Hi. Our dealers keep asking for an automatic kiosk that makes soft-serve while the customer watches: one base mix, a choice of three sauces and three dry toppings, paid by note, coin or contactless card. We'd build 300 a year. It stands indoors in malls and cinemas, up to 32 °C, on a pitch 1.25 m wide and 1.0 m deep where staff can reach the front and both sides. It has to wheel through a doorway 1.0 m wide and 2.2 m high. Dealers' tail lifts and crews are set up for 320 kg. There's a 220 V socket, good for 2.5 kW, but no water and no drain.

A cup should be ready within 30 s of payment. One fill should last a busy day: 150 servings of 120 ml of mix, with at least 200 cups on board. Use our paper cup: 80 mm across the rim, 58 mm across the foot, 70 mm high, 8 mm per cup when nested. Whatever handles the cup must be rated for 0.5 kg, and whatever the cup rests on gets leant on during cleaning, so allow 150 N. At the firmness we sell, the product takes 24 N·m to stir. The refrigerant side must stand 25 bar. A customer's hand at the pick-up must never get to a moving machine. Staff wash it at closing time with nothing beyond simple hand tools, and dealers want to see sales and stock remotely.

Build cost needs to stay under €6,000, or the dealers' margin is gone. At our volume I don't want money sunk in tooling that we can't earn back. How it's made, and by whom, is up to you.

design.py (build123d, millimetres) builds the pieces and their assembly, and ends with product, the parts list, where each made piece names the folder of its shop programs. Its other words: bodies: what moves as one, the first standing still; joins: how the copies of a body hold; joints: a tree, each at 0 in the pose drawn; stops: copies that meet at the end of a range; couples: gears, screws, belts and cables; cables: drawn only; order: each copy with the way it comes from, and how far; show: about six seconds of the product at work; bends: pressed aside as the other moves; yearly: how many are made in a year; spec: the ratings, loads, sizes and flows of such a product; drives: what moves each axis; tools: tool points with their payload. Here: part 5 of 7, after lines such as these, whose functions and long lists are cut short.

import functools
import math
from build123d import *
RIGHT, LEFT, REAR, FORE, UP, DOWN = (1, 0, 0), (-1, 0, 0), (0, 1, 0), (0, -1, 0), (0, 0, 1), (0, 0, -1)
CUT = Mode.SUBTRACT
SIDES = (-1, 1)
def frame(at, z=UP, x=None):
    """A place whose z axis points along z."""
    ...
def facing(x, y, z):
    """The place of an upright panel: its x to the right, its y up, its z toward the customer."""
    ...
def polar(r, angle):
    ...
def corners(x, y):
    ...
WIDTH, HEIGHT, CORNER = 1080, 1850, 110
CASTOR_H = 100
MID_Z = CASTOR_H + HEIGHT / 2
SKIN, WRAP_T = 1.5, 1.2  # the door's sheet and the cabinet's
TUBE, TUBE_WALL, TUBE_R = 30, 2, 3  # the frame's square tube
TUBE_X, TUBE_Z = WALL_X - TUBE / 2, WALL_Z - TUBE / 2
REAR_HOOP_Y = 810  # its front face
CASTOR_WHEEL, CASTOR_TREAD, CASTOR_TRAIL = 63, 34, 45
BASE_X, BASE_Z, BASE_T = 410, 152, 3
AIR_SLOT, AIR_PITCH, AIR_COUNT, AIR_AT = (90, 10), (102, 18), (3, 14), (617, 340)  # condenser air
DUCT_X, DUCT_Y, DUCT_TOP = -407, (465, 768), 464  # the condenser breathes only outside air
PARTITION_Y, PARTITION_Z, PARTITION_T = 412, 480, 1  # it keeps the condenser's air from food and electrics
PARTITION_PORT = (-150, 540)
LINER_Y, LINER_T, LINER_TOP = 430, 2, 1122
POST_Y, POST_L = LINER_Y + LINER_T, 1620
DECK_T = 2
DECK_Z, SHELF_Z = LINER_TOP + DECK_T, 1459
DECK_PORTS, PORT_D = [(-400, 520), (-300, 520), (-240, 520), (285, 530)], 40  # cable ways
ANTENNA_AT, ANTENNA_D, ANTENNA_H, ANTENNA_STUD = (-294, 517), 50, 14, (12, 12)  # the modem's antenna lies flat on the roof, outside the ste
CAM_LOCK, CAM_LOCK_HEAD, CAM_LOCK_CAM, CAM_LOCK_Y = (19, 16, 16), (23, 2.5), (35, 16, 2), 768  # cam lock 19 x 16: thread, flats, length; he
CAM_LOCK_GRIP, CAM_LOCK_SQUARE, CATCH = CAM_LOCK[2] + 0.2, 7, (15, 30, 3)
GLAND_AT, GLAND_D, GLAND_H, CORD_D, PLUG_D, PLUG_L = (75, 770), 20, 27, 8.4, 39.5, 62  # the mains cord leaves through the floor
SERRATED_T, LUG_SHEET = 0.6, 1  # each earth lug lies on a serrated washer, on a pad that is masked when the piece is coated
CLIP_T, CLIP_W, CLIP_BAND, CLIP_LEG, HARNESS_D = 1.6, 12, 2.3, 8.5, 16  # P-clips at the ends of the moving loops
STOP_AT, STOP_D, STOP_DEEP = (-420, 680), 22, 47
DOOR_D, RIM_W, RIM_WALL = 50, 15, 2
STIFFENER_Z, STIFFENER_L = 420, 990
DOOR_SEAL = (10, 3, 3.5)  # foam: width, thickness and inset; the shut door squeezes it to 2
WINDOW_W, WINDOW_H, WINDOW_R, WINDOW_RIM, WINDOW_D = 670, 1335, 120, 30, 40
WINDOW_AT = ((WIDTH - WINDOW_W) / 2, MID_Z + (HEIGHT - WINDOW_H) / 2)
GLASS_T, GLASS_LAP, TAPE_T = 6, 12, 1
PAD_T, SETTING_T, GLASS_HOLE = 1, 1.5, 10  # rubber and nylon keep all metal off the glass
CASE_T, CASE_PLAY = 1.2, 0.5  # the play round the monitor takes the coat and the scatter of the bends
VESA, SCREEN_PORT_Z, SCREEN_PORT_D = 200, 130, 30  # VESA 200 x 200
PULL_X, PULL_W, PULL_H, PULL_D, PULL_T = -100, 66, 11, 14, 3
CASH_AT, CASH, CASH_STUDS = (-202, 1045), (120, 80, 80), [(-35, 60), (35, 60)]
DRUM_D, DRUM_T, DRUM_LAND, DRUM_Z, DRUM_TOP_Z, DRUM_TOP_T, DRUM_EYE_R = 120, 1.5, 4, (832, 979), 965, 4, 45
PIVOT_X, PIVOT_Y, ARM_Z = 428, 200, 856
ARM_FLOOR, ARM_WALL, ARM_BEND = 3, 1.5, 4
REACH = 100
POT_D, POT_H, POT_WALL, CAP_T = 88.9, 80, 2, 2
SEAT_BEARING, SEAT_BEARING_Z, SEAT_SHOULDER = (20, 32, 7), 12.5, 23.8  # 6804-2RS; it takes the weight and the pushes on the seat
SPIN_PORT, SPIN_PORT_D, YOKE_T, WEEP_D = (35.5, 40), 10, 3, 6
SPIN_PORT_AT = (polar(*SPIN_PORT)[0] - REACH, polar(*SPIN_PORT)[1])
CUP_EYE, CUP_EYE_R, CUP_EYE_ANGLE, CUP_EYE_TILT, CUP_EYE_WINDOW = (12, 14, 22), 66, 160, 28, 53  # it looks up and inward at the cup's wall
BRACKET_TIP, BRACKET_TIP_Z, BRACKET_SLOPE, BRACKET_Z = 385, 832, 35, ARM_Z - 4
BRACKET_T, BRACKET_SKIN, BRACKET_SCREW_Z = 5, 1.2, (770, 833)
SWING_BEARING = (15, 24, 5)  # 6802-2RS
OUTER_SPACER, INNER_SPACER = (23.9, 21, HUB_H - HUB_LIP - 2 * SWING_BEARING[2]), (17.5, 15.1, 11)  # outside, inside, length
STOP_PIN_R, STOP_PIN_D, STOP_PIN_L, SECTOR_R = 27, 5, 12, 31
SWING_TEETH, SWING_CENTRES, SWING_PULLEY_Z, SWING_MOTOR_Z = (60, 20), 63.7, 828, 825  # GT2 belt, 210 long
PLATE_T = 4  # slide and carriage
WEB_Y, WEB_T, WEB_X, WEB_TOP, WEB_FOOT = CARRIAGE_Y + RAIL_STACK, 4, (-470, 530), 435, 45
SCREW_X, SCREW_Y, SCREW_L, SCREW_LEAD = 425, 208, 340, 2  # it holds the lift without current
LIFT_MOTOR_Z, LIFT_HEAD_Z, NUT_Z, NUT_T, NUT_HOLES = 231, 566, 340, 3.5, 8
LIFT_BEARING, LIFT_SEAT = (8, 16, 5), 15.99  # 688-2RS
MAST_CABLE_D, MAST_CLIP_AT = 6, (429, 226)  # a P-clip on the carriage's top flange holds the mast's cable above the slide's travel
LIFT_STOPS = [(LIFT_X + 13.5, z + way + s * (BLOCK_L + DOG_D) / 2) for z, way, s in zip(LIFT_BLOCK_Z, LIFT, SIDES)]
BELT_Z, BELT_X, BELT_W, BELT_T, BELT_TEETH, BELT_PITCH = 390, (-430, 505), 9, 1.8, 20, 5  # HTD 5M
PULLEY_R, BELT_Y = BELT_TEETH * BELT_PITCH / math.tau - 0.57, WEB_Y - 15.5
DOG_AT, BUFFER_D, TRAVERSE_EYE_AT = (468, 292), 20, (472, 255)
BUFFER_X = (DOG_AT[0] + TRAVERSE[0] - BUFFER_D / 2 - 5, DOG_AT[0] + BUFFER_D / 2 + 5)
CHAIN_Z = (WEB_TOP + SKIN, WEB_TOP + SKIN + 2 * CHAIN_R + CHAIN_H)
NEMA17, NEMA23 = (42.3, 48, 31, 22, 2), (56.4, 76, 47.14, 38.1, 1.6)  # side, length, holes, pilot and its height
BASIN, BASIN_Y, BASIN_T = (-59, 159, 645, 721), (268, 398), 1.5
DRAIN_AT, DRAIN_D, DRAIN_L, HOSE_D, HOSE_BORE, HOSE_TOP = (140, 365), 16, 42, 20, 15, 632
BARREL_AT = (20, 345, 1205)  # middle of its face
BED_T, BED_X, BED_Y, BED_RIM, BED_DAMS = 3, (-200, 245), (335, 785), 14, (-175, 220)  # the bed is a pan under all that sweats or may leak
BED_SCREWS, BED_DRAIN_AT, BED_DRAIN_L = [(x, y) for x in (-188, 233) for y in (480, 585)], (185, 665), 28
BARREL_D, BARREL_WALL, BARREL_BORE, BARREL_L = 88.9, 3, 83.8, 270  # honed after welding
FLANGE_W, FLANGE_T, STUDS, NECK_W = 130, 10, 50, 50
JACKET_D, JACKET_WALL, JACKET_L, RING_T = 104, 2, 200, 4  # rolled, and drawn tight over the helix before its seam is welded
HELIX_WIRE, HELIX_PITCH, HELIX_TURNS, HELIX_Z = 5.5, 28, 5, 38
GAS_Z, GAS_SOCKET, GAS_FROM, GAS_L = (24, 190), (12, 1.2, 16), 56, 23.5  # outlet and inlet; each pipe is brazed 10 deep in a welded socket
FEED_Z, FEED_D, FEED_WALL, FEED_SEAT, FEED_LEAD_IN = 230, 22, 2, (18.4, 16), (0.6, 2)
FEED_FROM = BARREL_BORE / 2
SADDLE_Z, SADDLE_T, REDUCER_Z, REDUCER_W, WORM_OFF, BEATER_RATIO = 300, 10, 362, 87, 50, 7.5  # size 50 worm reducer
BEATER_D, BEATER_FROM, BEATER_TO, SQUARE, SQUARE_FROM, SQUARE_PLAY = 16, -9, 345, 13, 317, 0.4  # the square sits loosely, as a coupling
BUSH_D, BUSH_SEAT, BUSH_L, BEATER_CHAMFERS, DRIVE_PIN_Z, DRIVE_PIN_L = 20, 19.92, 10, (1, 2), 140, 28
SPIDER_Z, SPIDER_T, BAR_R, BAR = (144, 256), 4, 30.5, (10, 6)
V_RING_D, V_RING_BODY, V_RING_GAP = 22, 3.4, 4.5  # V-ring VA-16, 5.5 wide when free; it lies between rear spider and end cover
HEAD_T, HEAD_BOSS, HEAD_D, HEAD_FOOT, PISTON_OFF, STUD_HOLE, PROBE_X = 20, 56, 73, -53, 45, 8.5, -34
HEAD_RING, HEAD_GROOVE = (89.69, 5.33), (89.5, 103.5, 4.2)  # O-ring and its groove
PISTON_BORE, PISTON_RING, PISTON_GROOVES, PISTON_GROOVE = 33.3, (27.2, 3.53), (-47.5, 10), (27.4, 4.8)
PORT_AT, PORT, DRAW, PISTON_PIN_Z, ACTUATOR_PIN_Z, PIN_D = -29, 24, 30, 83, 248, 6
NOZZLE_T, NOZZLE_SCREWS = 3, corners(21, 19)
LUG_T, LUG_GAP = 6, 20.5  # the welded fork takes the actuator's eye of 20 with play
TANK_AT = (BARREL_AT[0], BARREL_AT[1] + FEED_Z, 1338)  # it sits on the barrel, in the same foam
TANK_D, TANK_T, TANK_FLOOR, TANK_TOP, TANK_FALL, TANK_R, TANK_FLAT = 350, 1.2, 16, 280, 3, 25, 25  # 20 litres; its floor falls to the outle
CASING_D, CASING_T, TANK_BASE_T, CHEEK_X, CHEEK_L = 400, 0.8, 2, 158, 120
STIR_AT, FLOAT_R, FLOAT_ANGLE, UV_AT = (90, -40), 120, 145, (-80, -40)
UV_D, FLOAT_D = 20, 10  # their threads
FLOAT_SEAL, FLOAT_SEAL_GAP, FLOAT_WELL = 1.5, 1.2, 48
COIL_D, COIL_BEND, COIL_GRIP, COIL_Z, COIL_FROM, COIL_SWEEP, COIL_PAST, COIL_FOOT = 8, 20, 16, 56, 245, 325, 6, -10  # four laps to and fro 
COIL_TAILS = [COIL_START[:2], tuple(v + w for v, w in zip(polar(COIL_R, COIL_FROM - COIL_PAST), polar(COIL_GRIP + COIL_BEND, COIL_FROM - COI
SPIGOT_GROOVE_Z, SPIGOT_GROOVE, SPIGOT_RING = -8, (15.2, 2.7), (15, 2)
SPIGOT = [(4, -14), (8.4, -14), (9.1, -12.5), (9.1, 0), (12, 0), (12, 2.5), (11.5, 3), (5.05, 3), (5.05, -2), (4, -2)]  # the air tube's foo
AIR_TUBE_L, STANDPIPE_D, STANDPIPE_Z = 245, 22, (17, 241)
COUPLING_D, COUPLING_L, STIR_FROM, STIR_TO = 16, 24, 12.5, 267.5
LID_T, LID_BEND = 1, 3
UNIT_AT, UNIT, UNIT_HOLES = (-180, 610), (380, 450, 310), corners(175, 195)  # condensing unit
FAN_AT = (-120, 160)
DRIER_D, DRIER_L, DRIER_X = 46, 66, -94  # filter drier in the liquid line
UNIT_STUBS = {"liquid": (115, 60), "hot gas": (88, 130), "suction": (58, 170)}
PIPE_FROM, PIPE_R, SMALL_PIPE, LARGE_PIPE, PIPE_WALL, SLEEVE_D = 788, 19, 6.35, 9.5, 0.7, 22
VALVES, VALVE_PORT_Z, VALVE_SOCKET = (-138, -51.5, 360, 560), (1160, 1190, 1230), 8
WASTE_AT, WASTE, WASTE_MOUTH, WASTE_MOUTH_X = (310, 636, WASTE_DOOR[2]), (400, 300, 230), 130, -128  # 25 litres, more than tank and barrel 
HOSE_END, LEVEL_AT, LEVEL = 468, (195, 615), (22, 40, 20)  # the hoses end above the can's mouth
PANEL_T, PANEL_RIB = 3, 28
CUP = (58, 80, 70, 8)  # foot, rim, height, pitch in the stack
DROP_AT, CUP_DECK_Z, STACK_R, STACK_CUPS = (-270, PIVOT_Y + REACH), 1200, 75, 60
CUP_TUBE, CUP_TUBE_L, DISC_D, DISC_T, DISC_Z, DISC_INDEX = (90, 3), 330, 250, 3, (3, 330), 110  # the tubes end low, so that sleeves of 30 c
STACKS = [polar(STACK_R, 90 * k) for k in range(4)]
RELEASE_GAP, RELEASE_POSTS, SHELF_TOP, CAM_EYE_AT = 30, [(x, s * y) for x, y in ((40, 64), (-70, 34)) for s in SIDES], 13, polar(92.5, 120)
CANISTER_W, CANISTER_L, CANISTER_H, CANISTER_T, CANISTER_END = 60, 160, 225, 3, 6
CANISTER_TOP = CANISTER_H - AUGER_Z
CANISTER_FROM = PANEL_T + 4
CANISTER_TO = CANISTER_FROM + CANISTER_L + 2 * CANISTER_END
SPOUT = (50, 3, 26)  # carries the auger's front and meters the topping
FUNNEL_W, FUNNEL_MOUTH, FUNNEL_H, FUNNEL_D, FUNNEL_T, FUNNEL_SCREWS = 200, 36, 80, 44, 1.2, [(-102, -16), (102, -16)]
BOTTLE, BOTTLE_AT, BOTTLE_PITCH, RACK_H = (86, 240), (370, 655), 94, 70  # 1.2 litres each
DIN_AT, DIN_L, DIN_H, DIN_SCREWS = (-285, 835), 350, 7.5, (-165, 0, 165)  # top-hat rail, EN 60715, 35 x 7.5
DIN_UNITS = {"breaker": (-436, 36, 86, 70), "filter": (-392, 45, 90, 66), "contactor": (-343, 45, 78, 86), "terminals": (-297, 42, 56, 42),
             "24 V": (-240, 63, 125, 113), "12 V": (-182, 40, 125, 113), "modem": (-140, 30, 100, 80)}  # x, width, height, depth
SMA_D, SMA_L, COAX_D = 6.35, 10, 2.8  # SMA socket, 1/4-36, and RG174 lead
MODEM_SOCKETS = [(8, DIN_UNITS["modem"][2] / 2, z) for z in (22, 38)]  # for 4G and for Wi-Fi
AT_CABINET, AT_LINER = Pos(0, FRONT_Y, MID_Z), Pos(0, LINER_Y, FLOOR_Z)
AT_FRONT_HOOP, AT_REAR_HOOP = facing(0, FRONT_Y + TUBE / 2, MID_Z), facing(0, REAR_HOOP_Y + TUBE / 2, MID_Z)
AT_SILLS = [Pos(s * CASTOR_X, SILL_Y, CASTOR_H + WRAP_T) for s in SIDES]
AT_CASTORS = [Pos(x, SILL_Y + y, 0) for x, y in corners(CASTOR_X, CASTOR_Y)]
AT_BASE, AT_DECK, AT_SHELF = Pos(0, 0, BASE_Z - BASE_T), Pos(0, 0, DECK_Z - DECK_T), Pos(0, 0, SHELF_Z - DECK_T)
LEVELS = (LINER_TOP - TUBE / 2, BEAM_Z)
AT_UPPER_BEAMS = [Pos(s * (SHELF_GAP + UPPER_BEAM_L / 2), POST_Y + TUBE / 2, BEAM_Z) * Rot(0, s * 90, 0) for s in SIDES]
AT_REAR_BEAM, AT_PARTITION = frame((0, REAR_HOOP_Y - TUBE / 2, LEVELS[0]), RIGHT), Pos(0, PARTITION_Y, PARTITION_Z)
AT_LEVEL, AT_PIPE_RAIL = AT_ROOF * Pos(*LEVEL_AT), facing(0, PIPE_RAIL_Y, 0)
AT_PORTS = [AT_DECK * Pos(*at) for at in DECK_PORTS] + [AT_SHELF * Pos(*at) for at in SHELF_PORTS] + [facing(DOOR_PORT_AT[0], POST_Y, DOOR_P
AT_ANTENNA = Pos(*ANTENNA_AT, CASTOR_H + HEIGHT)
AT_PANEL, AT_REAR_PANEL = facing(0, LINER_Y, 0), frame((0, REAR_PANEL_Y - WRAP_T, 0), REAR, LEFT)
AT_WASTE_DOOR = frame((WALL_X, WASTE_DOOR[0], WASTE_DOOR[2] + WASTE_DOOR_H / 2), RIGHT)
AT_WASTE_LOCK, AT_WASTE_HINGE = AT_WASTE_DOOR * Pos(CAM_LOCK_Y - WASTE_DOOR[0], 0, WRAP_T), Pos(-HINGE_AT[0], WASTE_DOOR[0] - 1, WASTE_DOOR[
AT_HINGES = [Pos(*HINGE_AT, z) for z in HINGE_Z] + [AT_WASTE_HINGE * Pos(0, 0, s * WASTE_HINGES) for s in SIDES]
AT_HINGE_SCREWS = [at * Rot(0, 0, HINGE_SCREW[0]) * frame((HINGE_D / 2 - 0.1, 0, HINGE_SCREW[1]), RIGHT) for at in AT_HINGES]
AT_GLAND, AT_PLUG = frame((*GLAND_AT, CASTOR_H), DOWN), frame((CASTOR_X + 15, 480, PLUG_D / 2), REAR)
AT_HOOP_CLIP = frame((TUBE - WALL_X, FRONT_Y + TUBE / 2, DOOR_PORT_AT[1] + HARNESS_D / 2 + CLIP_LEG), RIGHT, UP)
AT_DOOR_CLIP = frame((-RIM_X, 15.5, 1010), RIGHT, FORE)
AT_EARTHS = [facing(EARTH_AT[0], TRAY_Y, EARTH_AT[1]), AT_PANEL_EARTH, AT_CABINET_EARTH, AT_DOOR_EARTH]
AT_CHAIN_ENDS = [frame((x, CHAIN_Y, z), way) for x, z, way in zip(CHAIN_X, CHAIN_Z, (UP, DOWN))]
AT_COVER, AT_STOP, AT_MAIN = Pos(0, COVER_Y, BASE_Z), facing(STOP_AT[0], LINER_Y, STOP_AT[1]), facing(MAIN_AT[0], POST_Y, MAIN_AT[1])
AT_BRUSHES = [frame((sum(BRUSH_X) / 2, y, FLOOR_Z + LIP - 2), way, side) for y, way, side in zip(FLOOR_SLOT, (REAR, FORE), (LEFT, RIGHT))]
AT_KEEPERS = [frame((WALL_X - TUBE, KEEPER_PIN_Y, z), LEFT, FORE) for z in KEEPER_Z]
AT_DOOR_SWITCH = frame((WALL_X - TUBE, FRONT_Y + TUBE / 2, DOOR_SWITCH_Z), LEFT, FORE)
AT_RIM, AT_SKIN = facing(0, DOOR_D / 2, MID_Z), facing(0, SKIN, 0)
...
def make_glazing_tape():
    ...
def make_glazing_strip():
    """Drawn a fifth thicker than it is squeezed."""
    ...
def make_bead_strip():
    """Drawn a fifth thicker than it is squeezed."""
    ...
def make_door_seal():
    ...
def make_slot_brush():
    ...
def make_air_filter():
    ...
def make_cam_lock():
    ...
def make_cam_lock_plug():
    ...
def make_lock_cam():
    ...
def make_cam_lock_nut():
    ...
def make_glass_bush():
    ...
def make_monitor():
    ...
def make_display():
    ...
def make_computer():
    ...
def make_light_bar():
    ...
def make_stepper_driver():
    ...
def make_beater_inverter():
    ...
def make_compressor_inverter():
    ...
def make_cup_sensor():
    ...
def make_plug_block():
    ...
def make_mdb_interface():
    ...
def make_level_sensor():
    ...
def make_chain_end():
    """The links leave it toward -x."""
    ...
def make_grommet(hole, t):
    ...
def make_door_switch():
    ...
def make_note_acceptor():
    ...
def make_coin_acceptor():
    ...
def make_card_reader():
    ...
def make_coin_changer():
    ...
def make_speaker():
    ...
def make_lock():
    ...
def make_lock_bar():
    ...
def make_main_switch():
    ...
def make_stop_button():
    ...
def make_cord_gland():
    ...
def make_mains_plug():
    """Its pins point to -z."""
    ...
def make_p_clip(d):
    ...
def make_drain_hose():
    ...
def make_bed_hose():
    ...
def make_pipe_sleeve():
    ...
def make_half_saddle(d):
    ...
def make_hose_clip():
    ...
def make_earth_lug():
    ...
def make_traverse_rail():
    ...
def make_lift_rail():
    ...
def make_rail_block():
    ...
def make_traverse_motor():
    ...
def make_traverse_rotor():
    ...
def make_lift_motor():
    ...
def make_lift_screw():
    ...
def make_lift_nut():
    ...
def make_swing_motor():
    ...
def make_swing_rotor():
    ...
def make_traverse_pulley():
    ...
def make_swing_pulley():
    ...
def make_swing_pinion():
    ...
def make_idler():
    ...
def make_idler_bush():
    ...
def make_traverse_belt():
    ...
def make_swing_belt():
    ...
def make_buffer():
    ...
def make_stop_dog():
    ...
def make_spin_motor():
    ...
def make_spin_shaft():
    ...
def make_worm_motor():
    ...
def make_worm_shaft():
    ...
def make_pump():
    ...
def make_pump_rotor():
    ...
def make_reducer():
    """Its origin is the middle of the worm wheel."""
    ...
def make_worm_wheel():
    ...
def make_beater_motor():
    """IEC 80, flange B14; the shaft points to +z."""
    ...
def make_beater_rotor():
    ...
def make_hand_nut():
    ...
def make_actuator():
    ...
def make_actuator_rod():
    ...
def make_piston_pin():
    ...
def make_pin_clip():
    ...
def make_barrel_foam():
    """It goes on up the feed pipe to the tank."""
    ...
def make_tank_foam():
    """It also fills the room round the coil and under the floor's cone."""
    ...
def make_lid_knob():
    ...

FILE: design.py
def make_uv_lamp():
    with BuildPart() as lamp:
        turned([(0, -12), (UV_D / 2, -12, 2), (UV_D / 2, 0), (17, 0), (17, 24, 3), (0, 24)])
    return lamp.part


def make_float_switch():
    with BuildPart() as switch:
        turned([(0, -16), (FLOAT_D / 2, -16), (FLOAT_D / 2, 0), (10, 0), (10, 4), (4, 4), (4, 14), (14, 14, 3), (14, 42, 3), (4, 42), (4, 54), (0, 54)])
    return switch.part


def make_condenser():
    """Base, finned block, shroud, guard and fan motor of the condensing unit."""
    (w, d, h), z = UNIT, FAN_AT[1]
    with BuildPart(mode=Mode.PRIVATE) as guard:
        for r in range(38, 130, 10):
            sleeve(2 * r + 5, 2 * r, 0.5, 3)
        with PolarLocations(89, 4, 45):
            Box(100, 4, 3.5, align=(Align.CENTER, Align.CENTER, Align.MIN))
    with BuildPart() as unit:
        pad(w, d, 0, 2, 8)
        block(-160, 160, -d / 2, -130, 2, h)
        for k in range(30):
            block(10 * k - 147, 10 * k - 143, -d / 2, 6 - d / 2, 12, h - 10, mode=CUT)
        pegs(264, 40, FORE, [(0, -130, z)], CUT)
        with Locations(frame((0, -130, z), REAR)):
            add(guard.part)
        block(-20, 20, -95, -91, 2, z)
        pegs(84, 70, REAR, [(0, -120, z)])
        pegs(8.1, 30, REAR, [(0, -120, z)], CUT)
        holes(8.5, 0, 2, UNIT_HOLES)
    return unit.part


def make_fan():
    with BuildPart() as fan:
        discs(8, -30, 10)
        discs(60, 8, 42)
        for k in range(5):
            with Locations(Rot(0, 0, 72 * k) * Pos(73, 0, 25) * Rot(22, 0, 0)):
                Box(96, 70, 1.5)
    return fan.part


def make_compressor():
    end = UNIT_AT[1] - PIPE_FROM
    with BuildPart() as compressor:
        with Locations((20, 120, 0)):
            with BuildPart(mode=Mode.PRIVATE) as shell:
                turned([(0, 2), (70, 2), (70, 16), (86, 30, 20), (86, 205, 55), (0, 205)])
            add(shell.part)
        for (y, z), d in zip(UNIT_STUBS.values(), (SMALL_PIPE, SMALL_PIPE, LARGE_PIPE)):
            pipe([(end - 8, y, z), (20, y, z), (20, y + (60 if y < 100 else 30), z)], d + 2, 15)
            pegs(d + 0.1, 8, LEFT, [(end, y, z)], CUT)
        with Locations(frame((DRIER_X, *UNIT_STUBS["liquid"]), LEFT)):
            with BuildPart(mode=Mode.PRIVATE) as drier:
                turned([(0, 0), (DRIER_D / 2, 0, 10), (DRIER_D / 2, DRIER_L, 10), (0, DRIER_L)])
            add(drier.part)
    return compressor.part


def make_valve_set():
    """Its valves and their coils lie in a shell of foam."""
    (_, right, _, rear), top = VALVES, TANK_AT[2] + COIL_FOOT + VALVE_SOCKET
    with BuildPart() as valves:
        block(*VALVES, DECK_Z + BED_T, top, 3)
        pegs(LARGE_PIPE + 0.1, VALVE_SOCKET, LEFT, [(right, BARREL_AT[1] + z, BARREL_AT[2]) for z in GAS_Z], CUT)
        pegs(COIL_D + 0.1, VALVE_SOCKET, DOWN, [(TANK_AT[0] + x, TANK_AT[1] + y, top) for x, y in COIL_TAILS], CUT)
        for way, d in zip(PIPES.values(), (SMALL_PIPE, SMALL_PIPE, LARGE_PIPE)):
            pegs(d + 0.1, VALVE_SOCKET, FORE, [(way[-1][0], rear, way[-1][2])], CUT)
        tapped(HERE, "valves")
    return valves.part


def make_waste_can():
    w, d, h = WASTE
    with BuildPart() as can:
        pad(w, d, 0, h, 25)
        discs(WASTE_MOUTH + 6, h, h + 15, [(WASTE_MOUTH_X, 0)])
        pad(w - 4, d - 4, 2, h - 2, 23, mode=CUT)
        holes(WASTE_MOUTH, h - 2, h + 15, [(WASTE_MOUTH_X, 0)])
    return can.part


def make_release_post():
    with BuildPart() as post:
        hexagon(7, 0, RELEASE_GAP)
        holes(4, 0, RELEASE_GAP)
    return post.part


def make_cup_stack():
    (foot, rim, height, pitch), count = CUP, STACK_CUPS
    wall, top = rim / 2 - 3.5, height + pitch * (count - 1)
    rims = [p for k in range(count) for z in [height + pitch * k] for p in ((wall, z - 3), (rim / 2, z - 3), (rim / 2, z), (wall, z))]
    with BuildPart() as stack:
        turned([(0, 0), (foot / 2, 0), *rims[:-1], (wall - 0.5, top), (foot / 2 - 0.5, top - height + 1), (0, top - height + 1)])
    return stack.part


def make_sauce_bottle():
    r, h = BOTTLE[0] / 2, BOTTLE[1]
    with BuildPart() as bottle:
        turned([(0, 0), (r, 0, 6), (r, h - 45, 20), (20, h - 18), (20, h), (4, h), (4, h - 1.5), (18.5, h - 1.5), (18.5, h - 18.5), (r - 1, h - 45.5, 19), (r - 1, 1, 5), (0, 1)])
    return bottle.part


def make_din_rail():
    with BuildPart() as rail:
        plate(strip([(-17.5, DIN_H - 1), (-13.5, DIN_H - 1), (-13.5, 0), (13.5, 0), (13.5, DIN_H - 1), (17.5, DIN_H - 1)], 1, 0.5), -DIN_L / 2, DIN_L / 2, on=Plane.YZ)
        clearance(AT_DIN, "din rail")
    return rail.part


def make_din_unit(name):
    w, h, d = DIN_UNITS[name][1:]
    with BuildPart() as unit:
        plate([(-h / 2, DIN_H), (h / 2, DIN_H), (h / 2, d - 14), (h / 2 - 14, d - 14), (h / 2 - 14, d), (14 - h / 2, d), (14 - h / 2, d - 14), (-h / 2, d - 14)], -w / 2, w / 2, on=Plane.YZ)
        for s in SIDES:
            plate([(s * y, z) for y, z in ((17.5, DIN_H), (17.5, DIN_H - 1), (17, DIN_H - 1), (17.5, 3), (18.7, 3), (18.7, DIN_H))], -w / 2, w / 2, on=Plane.YZ)
    return unit.part


def make_modem():
    with BuildPart() as modem:
        add(make_din_unit("modem"))
        pegs(SMA_D, SMA_L, REAR, MODEM_SOCKETS)
    return modem.part


def make_antenna():
    """A puck on a threaded stud; its own gasket seals the hole in the roof."""
    (stud, length), r = ANTENNA_STUD, ANTENNA_D / 2
    with BuildPart() as antenna:
        turned([(0, -length), (stud / 2 - 0.5, -length), (stud / 2, 0.5 - length), (stud / 2, 0), (r, 0), (r - 2, ANTENNA_H, 6), (0, ANTENNA_H)])
    return antenna.part


def make_inner_ring(bearing, shoulder):
    return ring_of(shoulder, bearing[0], bearing[2])


def make_outer_ring(bearing, shoulder):
    return ring_of(bearing[1], shoulder + 0.3, bearing[2])


def make_shaft_seal():
    """A V-ring, stretched onto the shaft; its bore and lip are drawn as far as they spring."""
    r, rim = BEATER_D / 2 - 0.25, V_RING_D / 2
    with BuildPart() as seal:
        turned([(r, 0), (rim, 0), (rim, V_RING_BODY - 1), (r + 1.5, V_RING_BODY - 1), (rim + 0.6, V_RING_GAP - 0.4), (rim, V_RING_GAP + 0.3), (r, V_RING_BODY)])
    return seal.part


def make_beater_bush():
    return ring_of(BUSH_D, BEATER_D + 0.2, BUSH_L)


def make_motor_spacer():
    return ring_of(6, 3.2, BRACKET_Z - BRACKET_T - SWING_MOTOR_Z)


def make_float_seal():
    return ring_of(20, FLOAT_D, FLOAT_SEAL)


def make_serrated_washer():
    return ring_of(10, 5.3, SERRATED_T)


def spots(size):
    return [at for kind, places in FIXINGS.values() if kind == size for at in places]


if __name__ == "__main__":
    beam, post, side_rail, sill, keeper, basin_end = make_beam(), make_post(), make_side_rail(), make_sill(), make_keeper(), make_basin_end()
    castor, wheel, foot, lower_hinge, upper_hinge = make_castor(), make_castor_wheel(), make_castor_foot(), make_lower_hinge(), make_upper_hinge()
    runner, worm_motor, worm_shaft, cam, stack, auger = make_rail_block(), make_worm_motor(), make_worm_shaft(), make_cup_cam(), make_cup_stack(), make_auger()
    assembly = Compound(children=[
        AT_FRONT_HOOP * make_front_hoop(),  # Front hoop-1
        AT_REAR_HOOP * make_rear_hoop(),  # Rear hoop-1
        *[at * sill for at in AT_SILLS],  # Sill
        AT_BASE * make_base_deck(),  # Base deck-1
        *[Pos(s * TUBE_X, POST_Y + TUBE / 2, MID_Z) * post for s in SIDES],  # Post
        *[frame((s * TUBE_X, (POST_Y + TUBE + REAR_HOOP_Y) / 2, z), REAR) * side_rail for z in LEVELS for s in SIDES],  # Side rail
        *[frame((0, y, z), RIGHT) * beam for y, z in zip((POST_Y + TUBE / 2, REAR_HOOP_Y - TUBE / 2), LEVELS)],  # Beam
        AT_REAR_BEAM * make_rear_beam(),  # Rear beam-1
        *[at * make_upper_beam() for at in AT_UPPER_BEAMS],  # Upper beam
        AT_DECK * make_freezer_deck(),  # Freezer deck-1
        AT_SHELF * make_shelf(),  # Shelf-1
        AT_LINER * make_liner(),  # Liner-1
        *[at * make_grommet(PORT_D, DECK_T) for at in AT_PORTS],  # Grommet
        AT_CABINET * make_cabinet_left(),  # Cabinet left-1
        AT_CABINET * make_cabinet_right(),  # Cabinet right-1
        *[facing(0, y, 0) * make_duct_cheek() for y in DUCT_Y],  # Duct cheek
        Pos(0, 0, DUCT_TOP) * make_duct_roof(),  # Duct roof-1
        frame((-WIDTH / 2, *AIR_AT), LEFT) * make_air_filter(),  # Air filter-1
        AT_PARTITION * make_partition(),  # Partition-1
        *[Pos(*at, PARTITION_Z) * make_grommet(PORT_D, PARTITION_T) for at in (GLAND_AT, PARTITION_PORT)],  # Thin grommet
        AT_PIPE_RAIL * make_pipe_rail(),  # Pipe rail-1
        AT_PANEL * make_louvred_panel(),  # Louvred panel-1
        AT_REAR_PANEL * make_rear_panel(),  # Rear panel-1
        AT_WASTE_DOOR * make_waste_door(),  # Waste door-1
        AT_WASTE_LOCK * make_cam_lock(),  # Cam lock-1
        AT_WASTE_LOCK * make_cam_lock_plug(),  # Cam lock plug-1
        AT_WASTE_LOCK * make_lock_cam(),  # Lock cam-1
        AT_WASTE_LOCK * make_cam_lock_nut(),  # Cam lock nut-1
        AT_WASTE_LOCK * Pos(REAR_HOOP_Y - CATCH[0] - CAM_LOCK_Y, 0, 0.1 - CAM_LOCK_GRIP) * make_waste_catch(),  # Waste catch-1
        AT_COVER * make_drip_cover(),  # Drip cover-1
        *[at * make_slot_brush() for at in AT_BRUSHES],  # Slot brush
        *[at * keeper for at in AT_KEEPERS],  # Keeper
        *[at * make_keeper_pin() for at in AT_KEEPERS],  # Keeper pin
        AT_BASIN * make_basin(),  # Basin-1
        *[frame((x, BASIN_Y[0], BASIN[2]), RIGHT) * basin_end for x in (BASIN[0], BASIN[1] - BASIN_T)],  # Basin end
        AT_PEDESTAL * make_pedestal(),  # Pedestal-1
        Pos(*DRAIN_AT, BASIN[2] + BASIN_T - DRAIN_L) * make_drain(),  # Drain-1
        Pos(0, 0, 0) * make_drain_hose(),  # Drain hose-1
        Pos(*BED_DRAIN_AT, HOSE_END) * make_bed_hose(),  # Bed hose-1
        *[at * make_hose_clip() for at in (Pos(*DRAIN_AT, HOSE_TOP - 14) * Rot(0, 0, 180), Pos(*BED_DRAIN_AT, LINER_TOP - 17))],  # Hose clip
        Pos(0, 0, WASTE_AT[2] - SKIN) * make_waste_stand(),  # Waste stand-1
        Pos(WASTE_AT) * make_waste_can(),  # Waste can-1
        AT_LEVEL * make_level_sensor(),  # Level sensor-1
        *[at * castor for at in AT_CASTORS],  # Castor
        *[at * frame((0, -CASTOR_TRAIL, CASTOR_WHEEL / 2), RIGHT) * wheel for at in AT_CASTORS],  # Castor wheel
        *[at * Pos(0, 17, 0) * foot for at in AT_CASTORS],  # Castor foot
        *[at * lower_hinge for at in AT_HINGES],  # Lower hinge
        *[at * upper_hinge for at in AT_HINGES],  # Upper hinge
        *[at * make_hinge_screw() for at in AT_HINGE_SCREWS],  # Hinge screw
        *[at * make_door_switch() for at in (AT_DOOR_SWITCH, AT_GUARD)],  # Door switch
        AT_STOP * make_stop_button(),  # Stop button-1
        AT_STOP * Pos(0, 0, -LINER_T - 5) * make_panel_nut(STOP_D),  # Stop button nut-1
        AT_MAIN * make_main_switch(),  # Main switch-1
        AT_MAIN * Pos(0, 0, LINER_T) * make_panel_nut(STOP_D),  # Main switch nut-1
        AT_GLAND * make_cord_gland(),  # Cord gland-1
        Pos(*GLAND_AT, CASTOR_H + WRAP_T) * make_panel_nut(GLAND_D),  # Cord gland nut-1
        AT_BASE * Pos(*GLAND_AT) * make_grommet(PORT_D, BASE_T),  # Cord grommet-1
        AT_PLUG * make_mains_plug(),  # Mains plug-1
        *[at * make_p_clip(HARNESS_D) for at in (AT_HOOP_CLIP, AT_DOOR_CLIP)],  # Harness clip

        AT_RIM * make_door_rim(),  # Door rim-1
        AT_SKIN * make_door_skin(),  # Door skin-1
        frame((0, SKIN + TUBE / 2, STIFFENER_Z), RIGHT) * make_door_stiffener(),  # Door stiffener-1
        facing(WINDOW_AT[0], -WINDOW_D / 2, WINDOW_AT[1]) * make_window_frame(),  # Window frame-1
        frame((PULL_X, -PULL_D, CASTOR_H + RIM_W / 2), REAR) * make_door_pull(),  # Door pull-1
        facing(0, DOOR_D + DOOR_SEAL[1], MID_Z) * make_door_seal(),  # Door seal-1
        AT_GLASS * Pos(0, 0, GLASS_T) * make_glazing_tape(),  # Glazing tape-1
        AT_GLASS * make_glass(),  # Glass-1
        *[at * make_glass_clamp() for at in AT_CLAMPS],  # Glass clamp
        *[at * make_glazing_strip() for at in AT_CLAMPS],  # Glazing strip
        *[at * make_glass_bead() for at in AT_BEADS],  # Glass bead
        *[at * make_bead_strip() for at in AT_BEADS],  # Bead strip

        *[at * make_glass_bush() for at in seats(AT_MONITOR, corners(VESA / 2, VESA / 2), -PAD_T) + seats(AT_PC_TRAY, corners(VESA / 2, VESA / 2), -PAD_T)],  # Glass bush
        AT_MONITOR * make_monitor(),  # Monitor-1
        AT_MONITOR * make_display(),  # Display-1
        AT_CASE * make_screen_case(),  # Screen case-1
        AT_CASE * Pos(0, 0, CASE_T) * make_screen_trim(),  # Screen trim-1
        AT_PC_TRAY * make_computer_tray(),  # Computer tray-1
        AT_PC * make_computer(),  # Computer-1
        AT_LIGHT * make_light_bar(),  # Light bar-1
        AT_NOTE * make_note_acceptor(),  # Note acceptor-1
        AT_COIN * make_coin_acceptor(),  # Coin acceptor-1
        AT_CARD * make_card_reader(),  # Card reader-1
        AT_CHANGER * make_coin_changer(),  # Coin changer-1
        AT_MDB * make_mdb_interface(),  # MDB interface-1
        *[at * make_speaker() for at in AT_SPEAKERS],  # Speaker
        AT_CASH * make_cash_box(),  # Cash box-1
        *[AT_CASH * frame((x, 0, 0), RIGHT) * make_cash_box_side() for x in (-CASH[0] / 2 - CASE_T, CASH[0] / 2)],  # Cash box side
        AT_LOCK * make_lock(),  # Lock-1
        AT_LOCK * make_lock_bar(),  # Lock bar-1
        AT_BEZEL * make_hatch_bezel(),  # Hatch bezel-1
        AT_SHUTTER * make_shutter(),  # Shutter-1
        *[at * make_shutter_guide() for at in AT_GUIDES],  # Shutter guide
        AT_BRIDGE * make_shutter_bridge(),  # Shutter bridge-1
        AT_RACK * make_rack(),  # Rack-1
        AT_SHUTTER_MOTOR * make_pinion(),  # Pinion-1
        AT_SHUTTER_MOTOR * worm_motor,  # Shutter motor-1
        AT_SHUTTER_MOTOR * worm_shaft,  # Shutter motor shaft-1
        AT_CELL * make_cell_plate(),  # Cell plate-1
        AT_DRUM * make_cell_roof(),  # Cell roof-1
        AT_DRUM * make_cell_sill(),  # Cell sill-1
        AT_DRUM * make_drum(),  # Drum-1
        AT_DRUM * Pos(0, 0, DRUM_TOP_Z) * make_drum_top(),  # Drum top-1
        AT_DRUM_SHAFT * make_drum_hub(),  # Drum hub-1
        AT_DRUM_MOTOR * worm_motor,  # Drum motor-1
        AT_DRUM_SHAFT * worm_shaft,  # Drum motor shaft-1

        AT_WEB * make_web(),  # Web-1
        *[at * make_web_brace() for at in AT_BRACES],  # Web brace
        Pos(0, 0, WEB_TOP) * make_chain_trough(),  # Chain trough-1
        Pos(0, 0, CHAIN_Z[1]) * make_chain_arm(),  # Chain arm-1
        *[at * make_chain_end() for at in AT_CHAIN_ENDS],  # Energy chain end
        AT_RAIL * make_traverse_rail(),  # Traverse rail-1
        *[at * runner for at in AT_BLOCKS + AT_LIFT_BLOCKS],  # Rail block
        AT_TRAVERSE_MOTOR * make_traverse_motor(),  # Traverse motor-1
        AT_TRAVERSE_MOTOR * make_traverse_rotor(),  # Traverse rotor-1
        AT_TRAVERSE_MOTOR * Pos(0, 0, WEB_T + 1) * make_traverse_pulley(),  # Traverse pulley-1
        AT_IDLER * make_idler(),  # Idler-1
        AT_IDLER * make_idler_bush(),  # Idler bush-1
        facing(BELT_X[0], BELT_Y, BELT_Z) * make_traverse_belt(),  # Traverse belt-1
        *[facing(x, WEB_Y, DOG_AT[1]) * make_buffer() for x in BUFFER_X],  # Buffer
        AT_CARRIAGE * make_carriage(),  # Carriage-1
        *[at * make_stop_dog() for at in seats(AT_CARRIAGE, [DOG_AT], 0, DOWN) + seats(AT_CARRIAGE, LIFT_STOPS, PLATE_T)],  # Stop dog
        AT_GRIP * make_belt_grip(),  # Belt grip-1
        AT_GRIP * make_grip_cap(),  # Grip cap-1
        AT_LIFT_RAIL * make_lift_rail(),  # Lift rail-1
        AT_LIFT_MOTOR * make_lift_motor(),  # Lift motor-1
        AT_LIFT_MOTOR * make_lift_screw(),  # Lift screw-1
        Pos(SCREW_X, SCREW_Y, NUT_Z) * make_lift_nut(),  # Lift nut-1
        AT_LIFT_BEARING * make_inner_ring(LIFT_BEARING, 10.6),  # Lift bearing inner-1
        AT_LIFT_BEARING * make_outer_ring(LIFT_BEARING, 10.6),  # Lift bearing outer-1
        AT_SLIDE * make_lift_slide(),  # Lift slide-1
        AT_MAST * make_mast(),  # Mast-1
        AT_PIVOT * make_bracket_plate(),  # Bracket plate-1
        AT_BRACKET_COVER * make_bracket_cover(),  # Bracket cover-1
        AT_BRACKET_COVER * make_bracket_cheek(),  # Bracket cheek-1
        AT_PIVOT * make_swing_hub(),  # Swing hub-1
        AT_PIVOT * Pos(STOP_PIN_R, 0, -BRACKET_T) * make_dowel(STOP_PIN_D, STOP_PIN_L),  # Stop pin-1
        *[at * make_inner_ring(SWING_BEARING, 17.9) for at in AT_SWING_BEARINGS],  # Swing bearing inner
        *[at * make_outer_ring(SWING_BEARING, 17.9) for at in AT_SWING_BEARINGS],  # Swing bearing outer
        AT_SWING_BEARINGS[0] * Pos(0, 0, SWING_BEARING[2]) * make_outer_spacer(),  # Outer spacer-1
        AT_SWING_BEARINGS[0] * Pos(0, 0, -INNER_SPACER[2]) * make_inner_spacer(),  # Inner spacer-1
        AT_PIVOT * make_swing_shaft(),  # Swing shaft-1
        Pos(PIVOT_X, PIVOT_Y, SWING_PULLEY_Z) * make_swing_pulley(),  # Swing pulley-1
        AT_SWING_MOTOR * make_swing_motor(),  # Swing motor-1
        AT_SWING_MOTOR * make_swing_rotor(),  # Swing rotor-1
        Pos(PIVOT_X + SWING_CENTRES, PIVOT_Y, SWING_PULLEY_Z) * make_swing_pinion(),  # Swing pinion-1
        Pos(PIVOT_X, PIVOT_Y, SWING_PULLEY_Z + 11.5) * make_swing_belt(),  # Swing belt-1
        *[AT_SWING_MOTOR * Pos(*at) * make_motor_spacer() for at in corners(NEMA17[2] / 2, NEMA17[2] / 2)],  # Motor spacer
        AT_ARM * make_arm_floor(),  # Arm floor-1
        AT_ARM * make_arm_front(),  # Arm front-1
        AT_ARM * make_arm_back(),  # Arm back-1
        AT_ARM * make_arm_yoke(),  # Arm yoke-1
        AT_ARM_LID * make_arm_lid(),  # Arm lid-1
        AT_SEAT * Pos(0, 0, CAP_T - POT_H) * make_motor_pot(),  # Motor pot-1
        AT_SEAT * Pos(0, 0, CAP_T - POT_H) * make_pot_cap(),  # Pot cap-1
        AT_SEAT * make_spin_motor(),  # Spin motor-1
        AT_SEAT * make_spin_shaft(),  # Spin shaft-1
        AT_SEAT * make_cup_seat(),  # Cup seat-1
        AT_SEAT * make_seat_well(),  # Seat well-1
        AT_SEAT * Pos(0, 0, SEAT_BEARING_Z) * make_inner_ring(SEAT_BEARING, SEAT_SHOULDER),  # Seat bearing inner-1
        AT_SEAT * Pos(0, 0, SEAT_BEARING_Z) * make_outer_ring(SEAT_BEARING, SEAT_SHOULDER),  # Seat bearing outer-1
        AT_ARM_LID * Pos(-REACH, 0, 0) * Pos(*polar(CUP_EYE_WINDOW, CUP_EYE_ANGLE)) * make_sensor_pane(),  # Sensor pane-1
        AT_CUP_EYE * make_cup_sensor(),  # Cup sensor-1
        AT_ARM * Pos(*SPIN_PORT_AT) * make_grommet(SPIN_PORT_D, ARM_FLOOR),  # Small grommet-1
        *[at * make_plug_block() for at in (AT_PLUG_BLOCK, AT_DOOR_BLOCK)],  # Plug block
        *[at * make_p_clip(MAST_CABLE_D) for at in (AT_MAST_CLIP, AT_SLIDE_CLIP)],  # Cable clip

        AT_BED * make_freezer_bed(),  # Freezer bed-1
        *[frame((x, 0, DECK_Z), RIGHT) * make_bed_dam() for x in BED_DAMS],  # Bed dam
        Pos(*BED_DRAIN_AT, DECK_Z + BED_T - BED_DRAIN_L) * make_bed_drain(),  # Bed drain-1
        *[at * make_tank_cheek() for at in AT_CHEEKS],  # Tank cheek
        AT_BARREL * make_barrel_flange(),  # Barrel flange-1
        *[AT_PISTON * frame((x, 0, ACTUATOR_PIN_Z), RIGHT, FORE) * make_actuator_lug() for x in (-LUG_GAP / 2 - LUG_T, LUG_GAP / 2)],  # Actuator lug
        AT_BARREL * make_barrel(),  # Barrel-1
        AT_BARREL * Pos(0, 0, HELIX_Z) * make_barrel_helix(),  # Barrel helix-1
        AT_BARREL * Pos(0, 0, FLANGE_T) * make_jacket(),  # Jacket-1
        AT_BARREL * Pos(0, 0, FLANGE_T + JACKET_L) * make_jacket_ring(),  # Jacket ring-1
        AT_BARREL * Pos(0, 0, BARREL_L) * make_end_cover(),  # End cover-1
        AT_BARREL * Pos(0, 0, SADDLE_Z) * make_saddle(),  # Saddle-1
        AT_BARREL * frame((0, FEED_FROM, FEED_Z), REAR) * make_feed_pipe(),  # Feed pipe-1
        *[AT_BARREL * frame((JACKET_D / 2 - JACKET_WALL, 0, z), RIGHT) * make_gas_socket() for z in GAS_Z],  # Gas socket
        *[AT_BARREL * frame((GAS_FROM, 0, z), RIGHT) * make_gas_pipe() for z in GAS_Z],  # Gas pipe
        AT_BARREL * make_barrel_foam(),  # Barrel foam-1
        AT_BARREL * Pos(0, 0, -BUSH_L) * make_beater_bush(),  # Beater bush-1
        AT_BARREL * Pos(0, 0, SPIDER_Z[1] + SPIDER_T) * make_shaft_seal(),  # Shaft seal-1
        AT_REDUCER * make_reducer(),  # Reducer-1
        AT_REDUCER * make_worm_wheel(),  # Worm wheel-1
        AT_BEATER_MOTOR * make_beater_motor(),  # Beater motor-1
        AT_BEATER_MOTOR * make_beater_rotor(),  # Beater rotor-1
        AT_BARREL * make_beater_shaft(),  # Beater shaft-1
        *[AT_BARREL * Pos(0, 0, z) * make_spider() for z in SPIDER_Z],  # Spider
        *[at * Pos(BAR_R, 0, SPIDER_Z[0]) * make_scraper_bar() for at in AT_BARS],  # Scraper bar
        *[at * Pos(0, 0, SPIDER_Z[0] + SPIDER_T + 0.2) * make_scraper() for at in AT_BARS],  # Scraper
        AT_BARREL * Pos(0, 0, SPIDER_Z[0] + SPIDER_T + 6) * make_beater_flight(),  # Beater flight-1
        AT_BARREL * make_pusher(),  # Pusher-1
        AT_BARREL * frame((-DRIVE_PIN_L / 2, 0, DRIVE_PIN_Z), RIGHT) * make_dowel(PIN_D, DRIVE_PIN_L),  # Drive pin-1
        AT_HEAD * make_head(),  # Head-1
        AT_BARREL * Pos(0, 0, -HEAD_GROOVE[2] / 2) * make_o_ring(*HEAD_RING),  # Head O-ring-1
        *[AT_BARREL * frame((*at, -HEAD_T), DOWN) * make_hand_nut() for at in corners(STUDS, STUDS)],  # Hand nut
        AT_PISTON * make_piston(),  # Piston-1
        *[AT_PISTON * Pos(0, 0, z) * make_o_ring(*PISTON_RING) for z in PISTON_GROOVES],  # Piston O-ring
        AT_PISTON * Pos(0, 0, HEAD_FOOT - NOZZLE_T) * make_nozzle(),  # Nozzle-1
        AT_PISTON * make_actuator(),  # Actuator-1
        AT_PISTON * make_actuator_rod(),  # Actuator rod-1
        AT_PISTON * frame((PISTON_BORE / 2, 0, PISTON_PIN_Z), RIGHT) * make_piston_pin(),  # Piston pin-1
        AT_PISTON * frame((-PISTON_BORE / 2 - 0.82, 0, PISTON_PIN_Z), RIGHT, DOWN) * make_pin_clip(),  # Pin clip-1

        AT_TANK * make_tank_base(),  # Tank base-1
        AT_TANK * Pos(0, 0, TANK_BASE_T) * make_tank_casing(),  # Tank casing-1
        AT_TANK * make_tank_bowl(),  # Tank bowl-1
        AT_TANK * make_tank_coil(),  # Tank coil-1
        AT_TANK * make_tank_foam(),  # Tank foam-1
        AT_OUTLET * make_spigot(),  # Spigot-1
        AT_OUTLET * Pos(0, 0, SPIGOT_GROOVE_Z) * make_o_ring(*SPIGOT_RING),  # Spigot O-ring-1
        AT_OUTLET * Pos(0, 0, SPIGOT[-1][1]) * make_air_tube(),  # Air tube-1
        AT_FLOAT * Pos(0, 0, (FLOAT_SEAL_GAP - FLOAT_SEAL) / 2) * make_float_seal(),  # Float seal-1
        AT_FLOAT * Pos(0, 0, FLOAT_SEAL_GAP) * make_float_switch(),  # Float switch-1
        AT_FLOAT * Pos(0, 0, -TANK_T - 5) * make_panel_nut(FLOAT_D),  # Float switch nut-1
        AT_STIR * Pos(0, 0, STANDPIPE_Z[0]) * make_standpipe(),  # Standpipe-1
        AT_STIR * Pos(0, 0, STANDPIPE_Z[1]) * make_stir_bush(),  # Stir bush-1
        AT_STIR * make_stir_shaft(),  # Stir shaft-1
        *[AT_STIR * Pos(0, 0, z) * make_coupling() for z in (0.5, STIR_TO - COUPLING_L)],  # Coupling
        *[AT_STIR * Pos(0, 0, STIR_TO - COUPLING_L) * Rot(0, 0, a) * make_paddle() for a in (0, 180)],  # Paddle
        AT_STIR_MOTOR * make_stir_plate(),  # Stir plate-1
        AT_STIR_MOTOR * worm_motor,  # Stir motor-1
        AT_STIR_MOTOR * worm_shaft,  # Stir motor shaft-1
        AT_TANK_LID * make_tank_lid(),  # Tank lid-1
        AT_TANK_LID * Pos(0, 0, LID_T) * make_lid_knob(),  # Lid knob-1
        AT_TANK_LID * Pos(*UV_AT, LID_T) * make_uv_lamp(),  # UV lamp-1
        AT_TANK_LID * Pos(*UV_AT, -5) * make_panel_nut(UV_D),  # UV lamp nut-1
        AT_UNIT * make_condenser(),  # Condenser-1
        AT_UNIT * make_compressor(),  # Compressor-1
        AT_FAN * make_fan(),  # Fan-1
        HERE * make_valve_set(),  # Valve set-1
        Pos(PIPES["liquid"][0]) * make_liquid_pipe(),  # Liquid pipe-1
        Pos(PIPES["hot gas"][0]) * make_hot_gas_pipe(),  # Hot gas pipe-1
        Pos(PIPES["suction"][0]) * make_suction_pipe(),  # Suction pipe-1
        Pos(PIPES["suction"][0]) * make_pipe_sleeve(),  # Pipe sleeve-1
        *[at * make_p_clip(SMALL_PIPE) for at in AT_PIPE_CLIPS["liquid"] + AT_PIPE_CLIPS["hot gas"]],  # Pipe clip
        *[at * make_half_saddle(SLEEVE_D) for at in AT_PIPE_CLIPS["suction"]],  # Sleeve clip

        AT_CUP_PANEL * make_cup_panel(),  # Cup panel-1
        AT_CAROUSEL_MOTOR * worm_motor,  # Carousel motor-1
        AT_CAROUSEL_MOTOR * worm_shaft,  # Carousel motor shaft-1
        AT_CAROUSEL * Pos(0, 0, DISC_Z[0]) * make_lower_star(),  # Lower star-1
        AT_CAROUSEL * Pos(0, 0, DISC_Z[1]) * make_upper_star(),  # Upper star-1
        AT_CAROUSEL * make_star_hub(),  # Star hub-1
        AT_CAROUSEL * Pos(0, 0, DISC_Z[1]) * make_star_spindle(),  # Star spindle-1
        *[AT_CAROUSEL * Pos(*at, DISC_Z[0]) * make_cup_tube() for at in STACKS],  # Cup tube
        *[AT_CAROUSEL * Pos(*at) * stack for at in STACKS[1:]],  # Cup stack
        AT_RELEASE * make_release_plate(),  # Release plate-1
        *[AT_RELEASE * Pos(*at) * make_release_post() for at in RELEASE_POSTS],  # Release post
        AT_RELEASE * make_ring_gear(),  # Ring gear-1
        AT_CAMS[0] * make_drive_cam(),  # Drive cam-1
        *[at * cam for at in AT_CAMS[1:]],  # Cup cam
        AT_CAM_MOTOR * worm_motor,  # Cam motor-1
        AT_CAM_MOTOR * worm_shaft,  # Cam motor shaft-1

        AT_TOPPING_PANEL * make_topping_panel(),  # Topping panel-1
        *[at * worm_motor for at in AT_AUGERS],  # Auger motor
        *[at * worm_shaft for at in AT_AUGERS],  # Auger motor shaft
        *[at * auger for at in AT_AUGERS],  # Auger
        *[at * Pos(0, 0, CANISTER_FROM) * make_canister_back() for at in AT_CANISTERS],  # Canister back
        *[at * Pos(0, 0, CANISTER_FROM + CANISTER_END) * make_canister_trough() for at in AT_CANISTERS],  # Canister trough
        *[at * Pos(0, 0, CANISTER_TO - CANISTER_END) * make_canister_front() for at in AT_CANISTERS],  # Canister front
        *[at * Pos(0, 0, CANISTER_TO - SPOUT[2]) * make_spout() for at in AT_CANISTERS],  # Spout
        *[at * frame((0, CANISTER_TOP, (CANISTER_FROM + CANISTER_TO) / 2), REAR) * make_canister_lid() for at in AT_CANISTERS],  # Canister lid
        *[at * Pos(0, 0, CANISTER_TO) * make_flap() for at in AT_CANISTERS],  # Flap
        AT_FUNNEL * make_funnel_back(),  # Funnel back-1
        AT_FUNNEL * Pos(0, 0, FUNNEL_D) * make_funnel(),  # Funnel-1
        *[at * make_pump() for at in AT_PUMPS],  # Pump
        *[at * make_pump_rotor() for at in AT_PUMPS],  # Pump rotor
        AT_SAUCE * Pos(0, 0, -PANEL_T) * make_sauce_nozzle(),  # Sauce nozzle-1
        AT_BOTTLES * make_bottle_rack(),  # Bottle rack-1
        *[AT_BOTTLES * Pos(0, k * BOTTLE_PITCH, 0) * make_sauce_bottle() for k in (-1, 0, 1)],  # Sauce bottle

        AT_TRAY_SHEET * make_electrical_tray(),  # Electrical tray-1
        AT_DIN * make_din_rail(),  # DIN rail-1

        AT_DIN_UNITS["breaker"] * make_din_unit("breaker"),  # Breaker-1
        AT_DIN_UNITS["filter"] * make_din_unit("filter"),  # Mains filter-1
        AT_DIN_UNITS["contactor"] * make_din_unit("contactor"),  # Contactor-1
        AT_DIN_UNITS["terminals"] * make_din_unit("terminals"),  # Terminals-1
        AT_DIN_UNITS["24 V"] * make_din_unit("24 V"),  # Supply 24 V-1
        AT_DIN_UNITS["12 V"] * make_din_unit("12 V"),  # Supply 12 V-1
        AT_DIN_UNITS["modem"] * make_modem(),  # Modem-1
        AT_ANTENNA * make_antenna(),  # Antenna-1
        AT_ANTENNA * Pos(0, 0, -WRAP_T - 5) * make_panel_nut(ANTENNA_STUD[0]),  # Antenna nut-1
        *[at * make_stepper_driver() for at in AT_DRIVERS],  # Stepper driver
        AT_BEATER_VFD * make_beater_inverter(),  # Beater inverter-1
        AT_COMPRESSOR_VFD * make_compressor_inverter(),  # Compressor inverter-1
        AT_MOTION_BOARD * make_motion_board(),  # Motion board-1
        AT_FREEZER_BOARD * make_freezer_board(),  # Freezer board-1
        *[at * make_serrated_washer() for at in AT_EARTHS],  # Serrated washer
        *[at * Pos(0, 0, SERRATED_T) * make_earth_lug() for at in AT_EARTHS],  # Earth lug

        *[at * make_fastener("ISO7380 M3x6") for at in spots("ISO7380 M3x6")],  # Button screw M3x6
        *[at * make_fastener("ISO7380 M3x8") for at in spots("ISO7380 M3x8")],  # Button screw M3x8
        *[at * make_fastener("ISO7380 M3x10") for at in spots("ISO7380 M3x10")],  # Button screw M3x10
        *[at * make_fastener("ISO7380 M3x12") for at in spots("ISO7380 M3x12")],  # Button screw M3x12
        *[at * make_fastener("ISO7380 M3x30") for at in spots("ISO7380 M3x30")],  # Button screw M3x30
        *[at * make_fastener("ISO7380 M4x8") for at in spots("ISO7380 M4x8")],  # Button screw M4x8
        *[at * make_fastener("ISO7380 M4x10") for at in spots("ISO7380 M4x10")],  # Button screw M4x10
        *[at * make_fastener("ISO7380 M4x12") for at in spots("ISO7380 M4x12")],  # Button screw M4x12
        *[at * make_fastener("ISO7380 M4x20") for at in spots("ISO7380 M4x20")],  # Button screw M4x20
        *[at * make_fastener("ISO7380 M5x10") for at in spots("ISO7380 M5x10")],  # Button screw M5x10
        *[at * make_fastener("ISO7380 M5x16") for at in spots("ISO7380 M5x16")],  # Button screw M5x16
        *[at * make_fastener("ISO7380 M6x10") for at in spots("ISO7380 M6x10")],  # Button screw M6x10
        *[at * make_fastener("ISO7380 M6x16") for at in spots("ISO7380 M6x16")],  # Button screw M6x16
        *[at * make_fastener("ISO7380 M6x20") for at in spots("ISO7380 M6x20")],  # Button screw M6x20
        *[at * make_fastener("ISO7380 M6x40") for at in spots("ISO7380 M6x40")],  # Button screw M6x40
        *[at * make_fastener("ISO4762 M3x16") for at in spots("ISO4762 M3x16")],  # Cap screw M3x16
        *[at * make_fastener("ISO4762 M4x10") for at in spots("ISO4762 M4x10")],  # Cap screw M4x10
        *[at * make_fastener("ISO4762 M4x16") for at in spots("ISO4762 M4x16")],  # Cap screw M4x16
        *[at * make_fastener("ISO4762 M6x30") for at in spots("ISO4762 M6x30")],  # Cap screw M6x30
        *[at * make_fastener("ISO4762 M6x40") for at in spots("ISO4762 M6x40")],  # Cap screw M6x40
        *[at * make_fastener("ISO4762 M8x16") for at in spots("ISO4762 M8x16")],  # Cap screw M8x16
        *[at * make_fastener("ISO4017 M8x20") for at in spots("ISO4017 M8x20")],  # Hex screw M8x20
        *[at * make_fastener("ISO10642 M3x6") for at in spots("ISO10642 M3x6")],  # Countersunk screw M3x6
        *[at * make_fastener("ISO10642 M4x8") for at in spots("ISO10642 M4x8")],  # Countersunk screw M4x8
        *[at * make_fastener("ISO4026 M4x5") for at in spots("ISO4026 M4x5")],  # Set screw M4x5
        *[at * make_fastener("ISO4026 M4x8") for at in spots("ISO4026 M4x8")],  # Set screw M4x8
        *[at * make_fastener("ISO4032 M3") for at in spots("ISO4032 M3")],  # Nut M3
        *[at * make_fastener("ISO4032 M4") for at in spots("ISO4032 M4")],  # Nut M4
        *[at * make_fastener("ISO4032 M5") for at in spots("ISO4032 M5")],  # Nut M5
        *[at * make_fastener("ISO7040 M6") for at in spots("ISO7040 M6")],  # Lock nut M6
        *[at * make_fastener("ISO7089 M6") for at in spots("ISO7089 M6")],  # Washer M6
        *[at * make_fastener("ROD M8x50") for at in spots("ROD M8x50")],  # Stud M8x50
        *[at * make_fastener("STUD M4x12") for at in spots("STUD M4x12")],  # Clinch stud M4x12
        *[at * make_fastener("STUD M4x18") for at in spots("STUD M4x18")],  # Clinch stud M4x18
        *[at * make_fastener("STUD M4x35") for at in spots("STUD M4x35")],  # Clinch stud M4x35
        *[at * make_fastener("STUD M5x12") for at in spots("STUD M5x12")],  # Clinch stud M5x12
        *[at * make_fastener("RIVET M3x7") for at in spots("RIVET M3x7")],  # Rivet nut M3x7
        *[at * make_fastener("RIVET M4x8") for at in spots("RIVET M4x8")],  # Rivet nut M4x8
        *[at * make_fastener("RIVET M5x8") for at in spots("RIVET M5x8")],  # Rivet nut M5x8
        *[at * make_fastener("RIVET M6x11") for at in spots("RIVET M6x11")],  # Rivet nut M6x11
        *[at * make_fastener("RIVET M8x13") for at in spots("RIVET M8x13")],  # Rivet nut M8x13
        *[at * make_fastener("STANDOFF M3x12") for at in spots("STANDOFF M3x12")],  # Board post M3x12
        *[at * make_fastener("sensor M4x20") for at in spots("sensor M4x20")],  # Sensor M4x20
        *[at * make_fastener("sensor M5x8") for at in spots("sensor M5x8")],  # Sensor M5x8
        *[at * make_fastener("sensor M6x20") for at in spots("sensor M6x20")],  # Sensor M6x20
        *[at * make_fastener("sensor M8x3") for at in spots("sensor M8x3")],  # Sensor M8x3
        *[at * make_fastener("sensor M8x12") for at in spots("sensor M8x12")],  # Sensor M8x12
        *[at * make_fastener("sensor M8x20") for at in spots("sensor M8x20")],  # Sensor M8x20
    ])
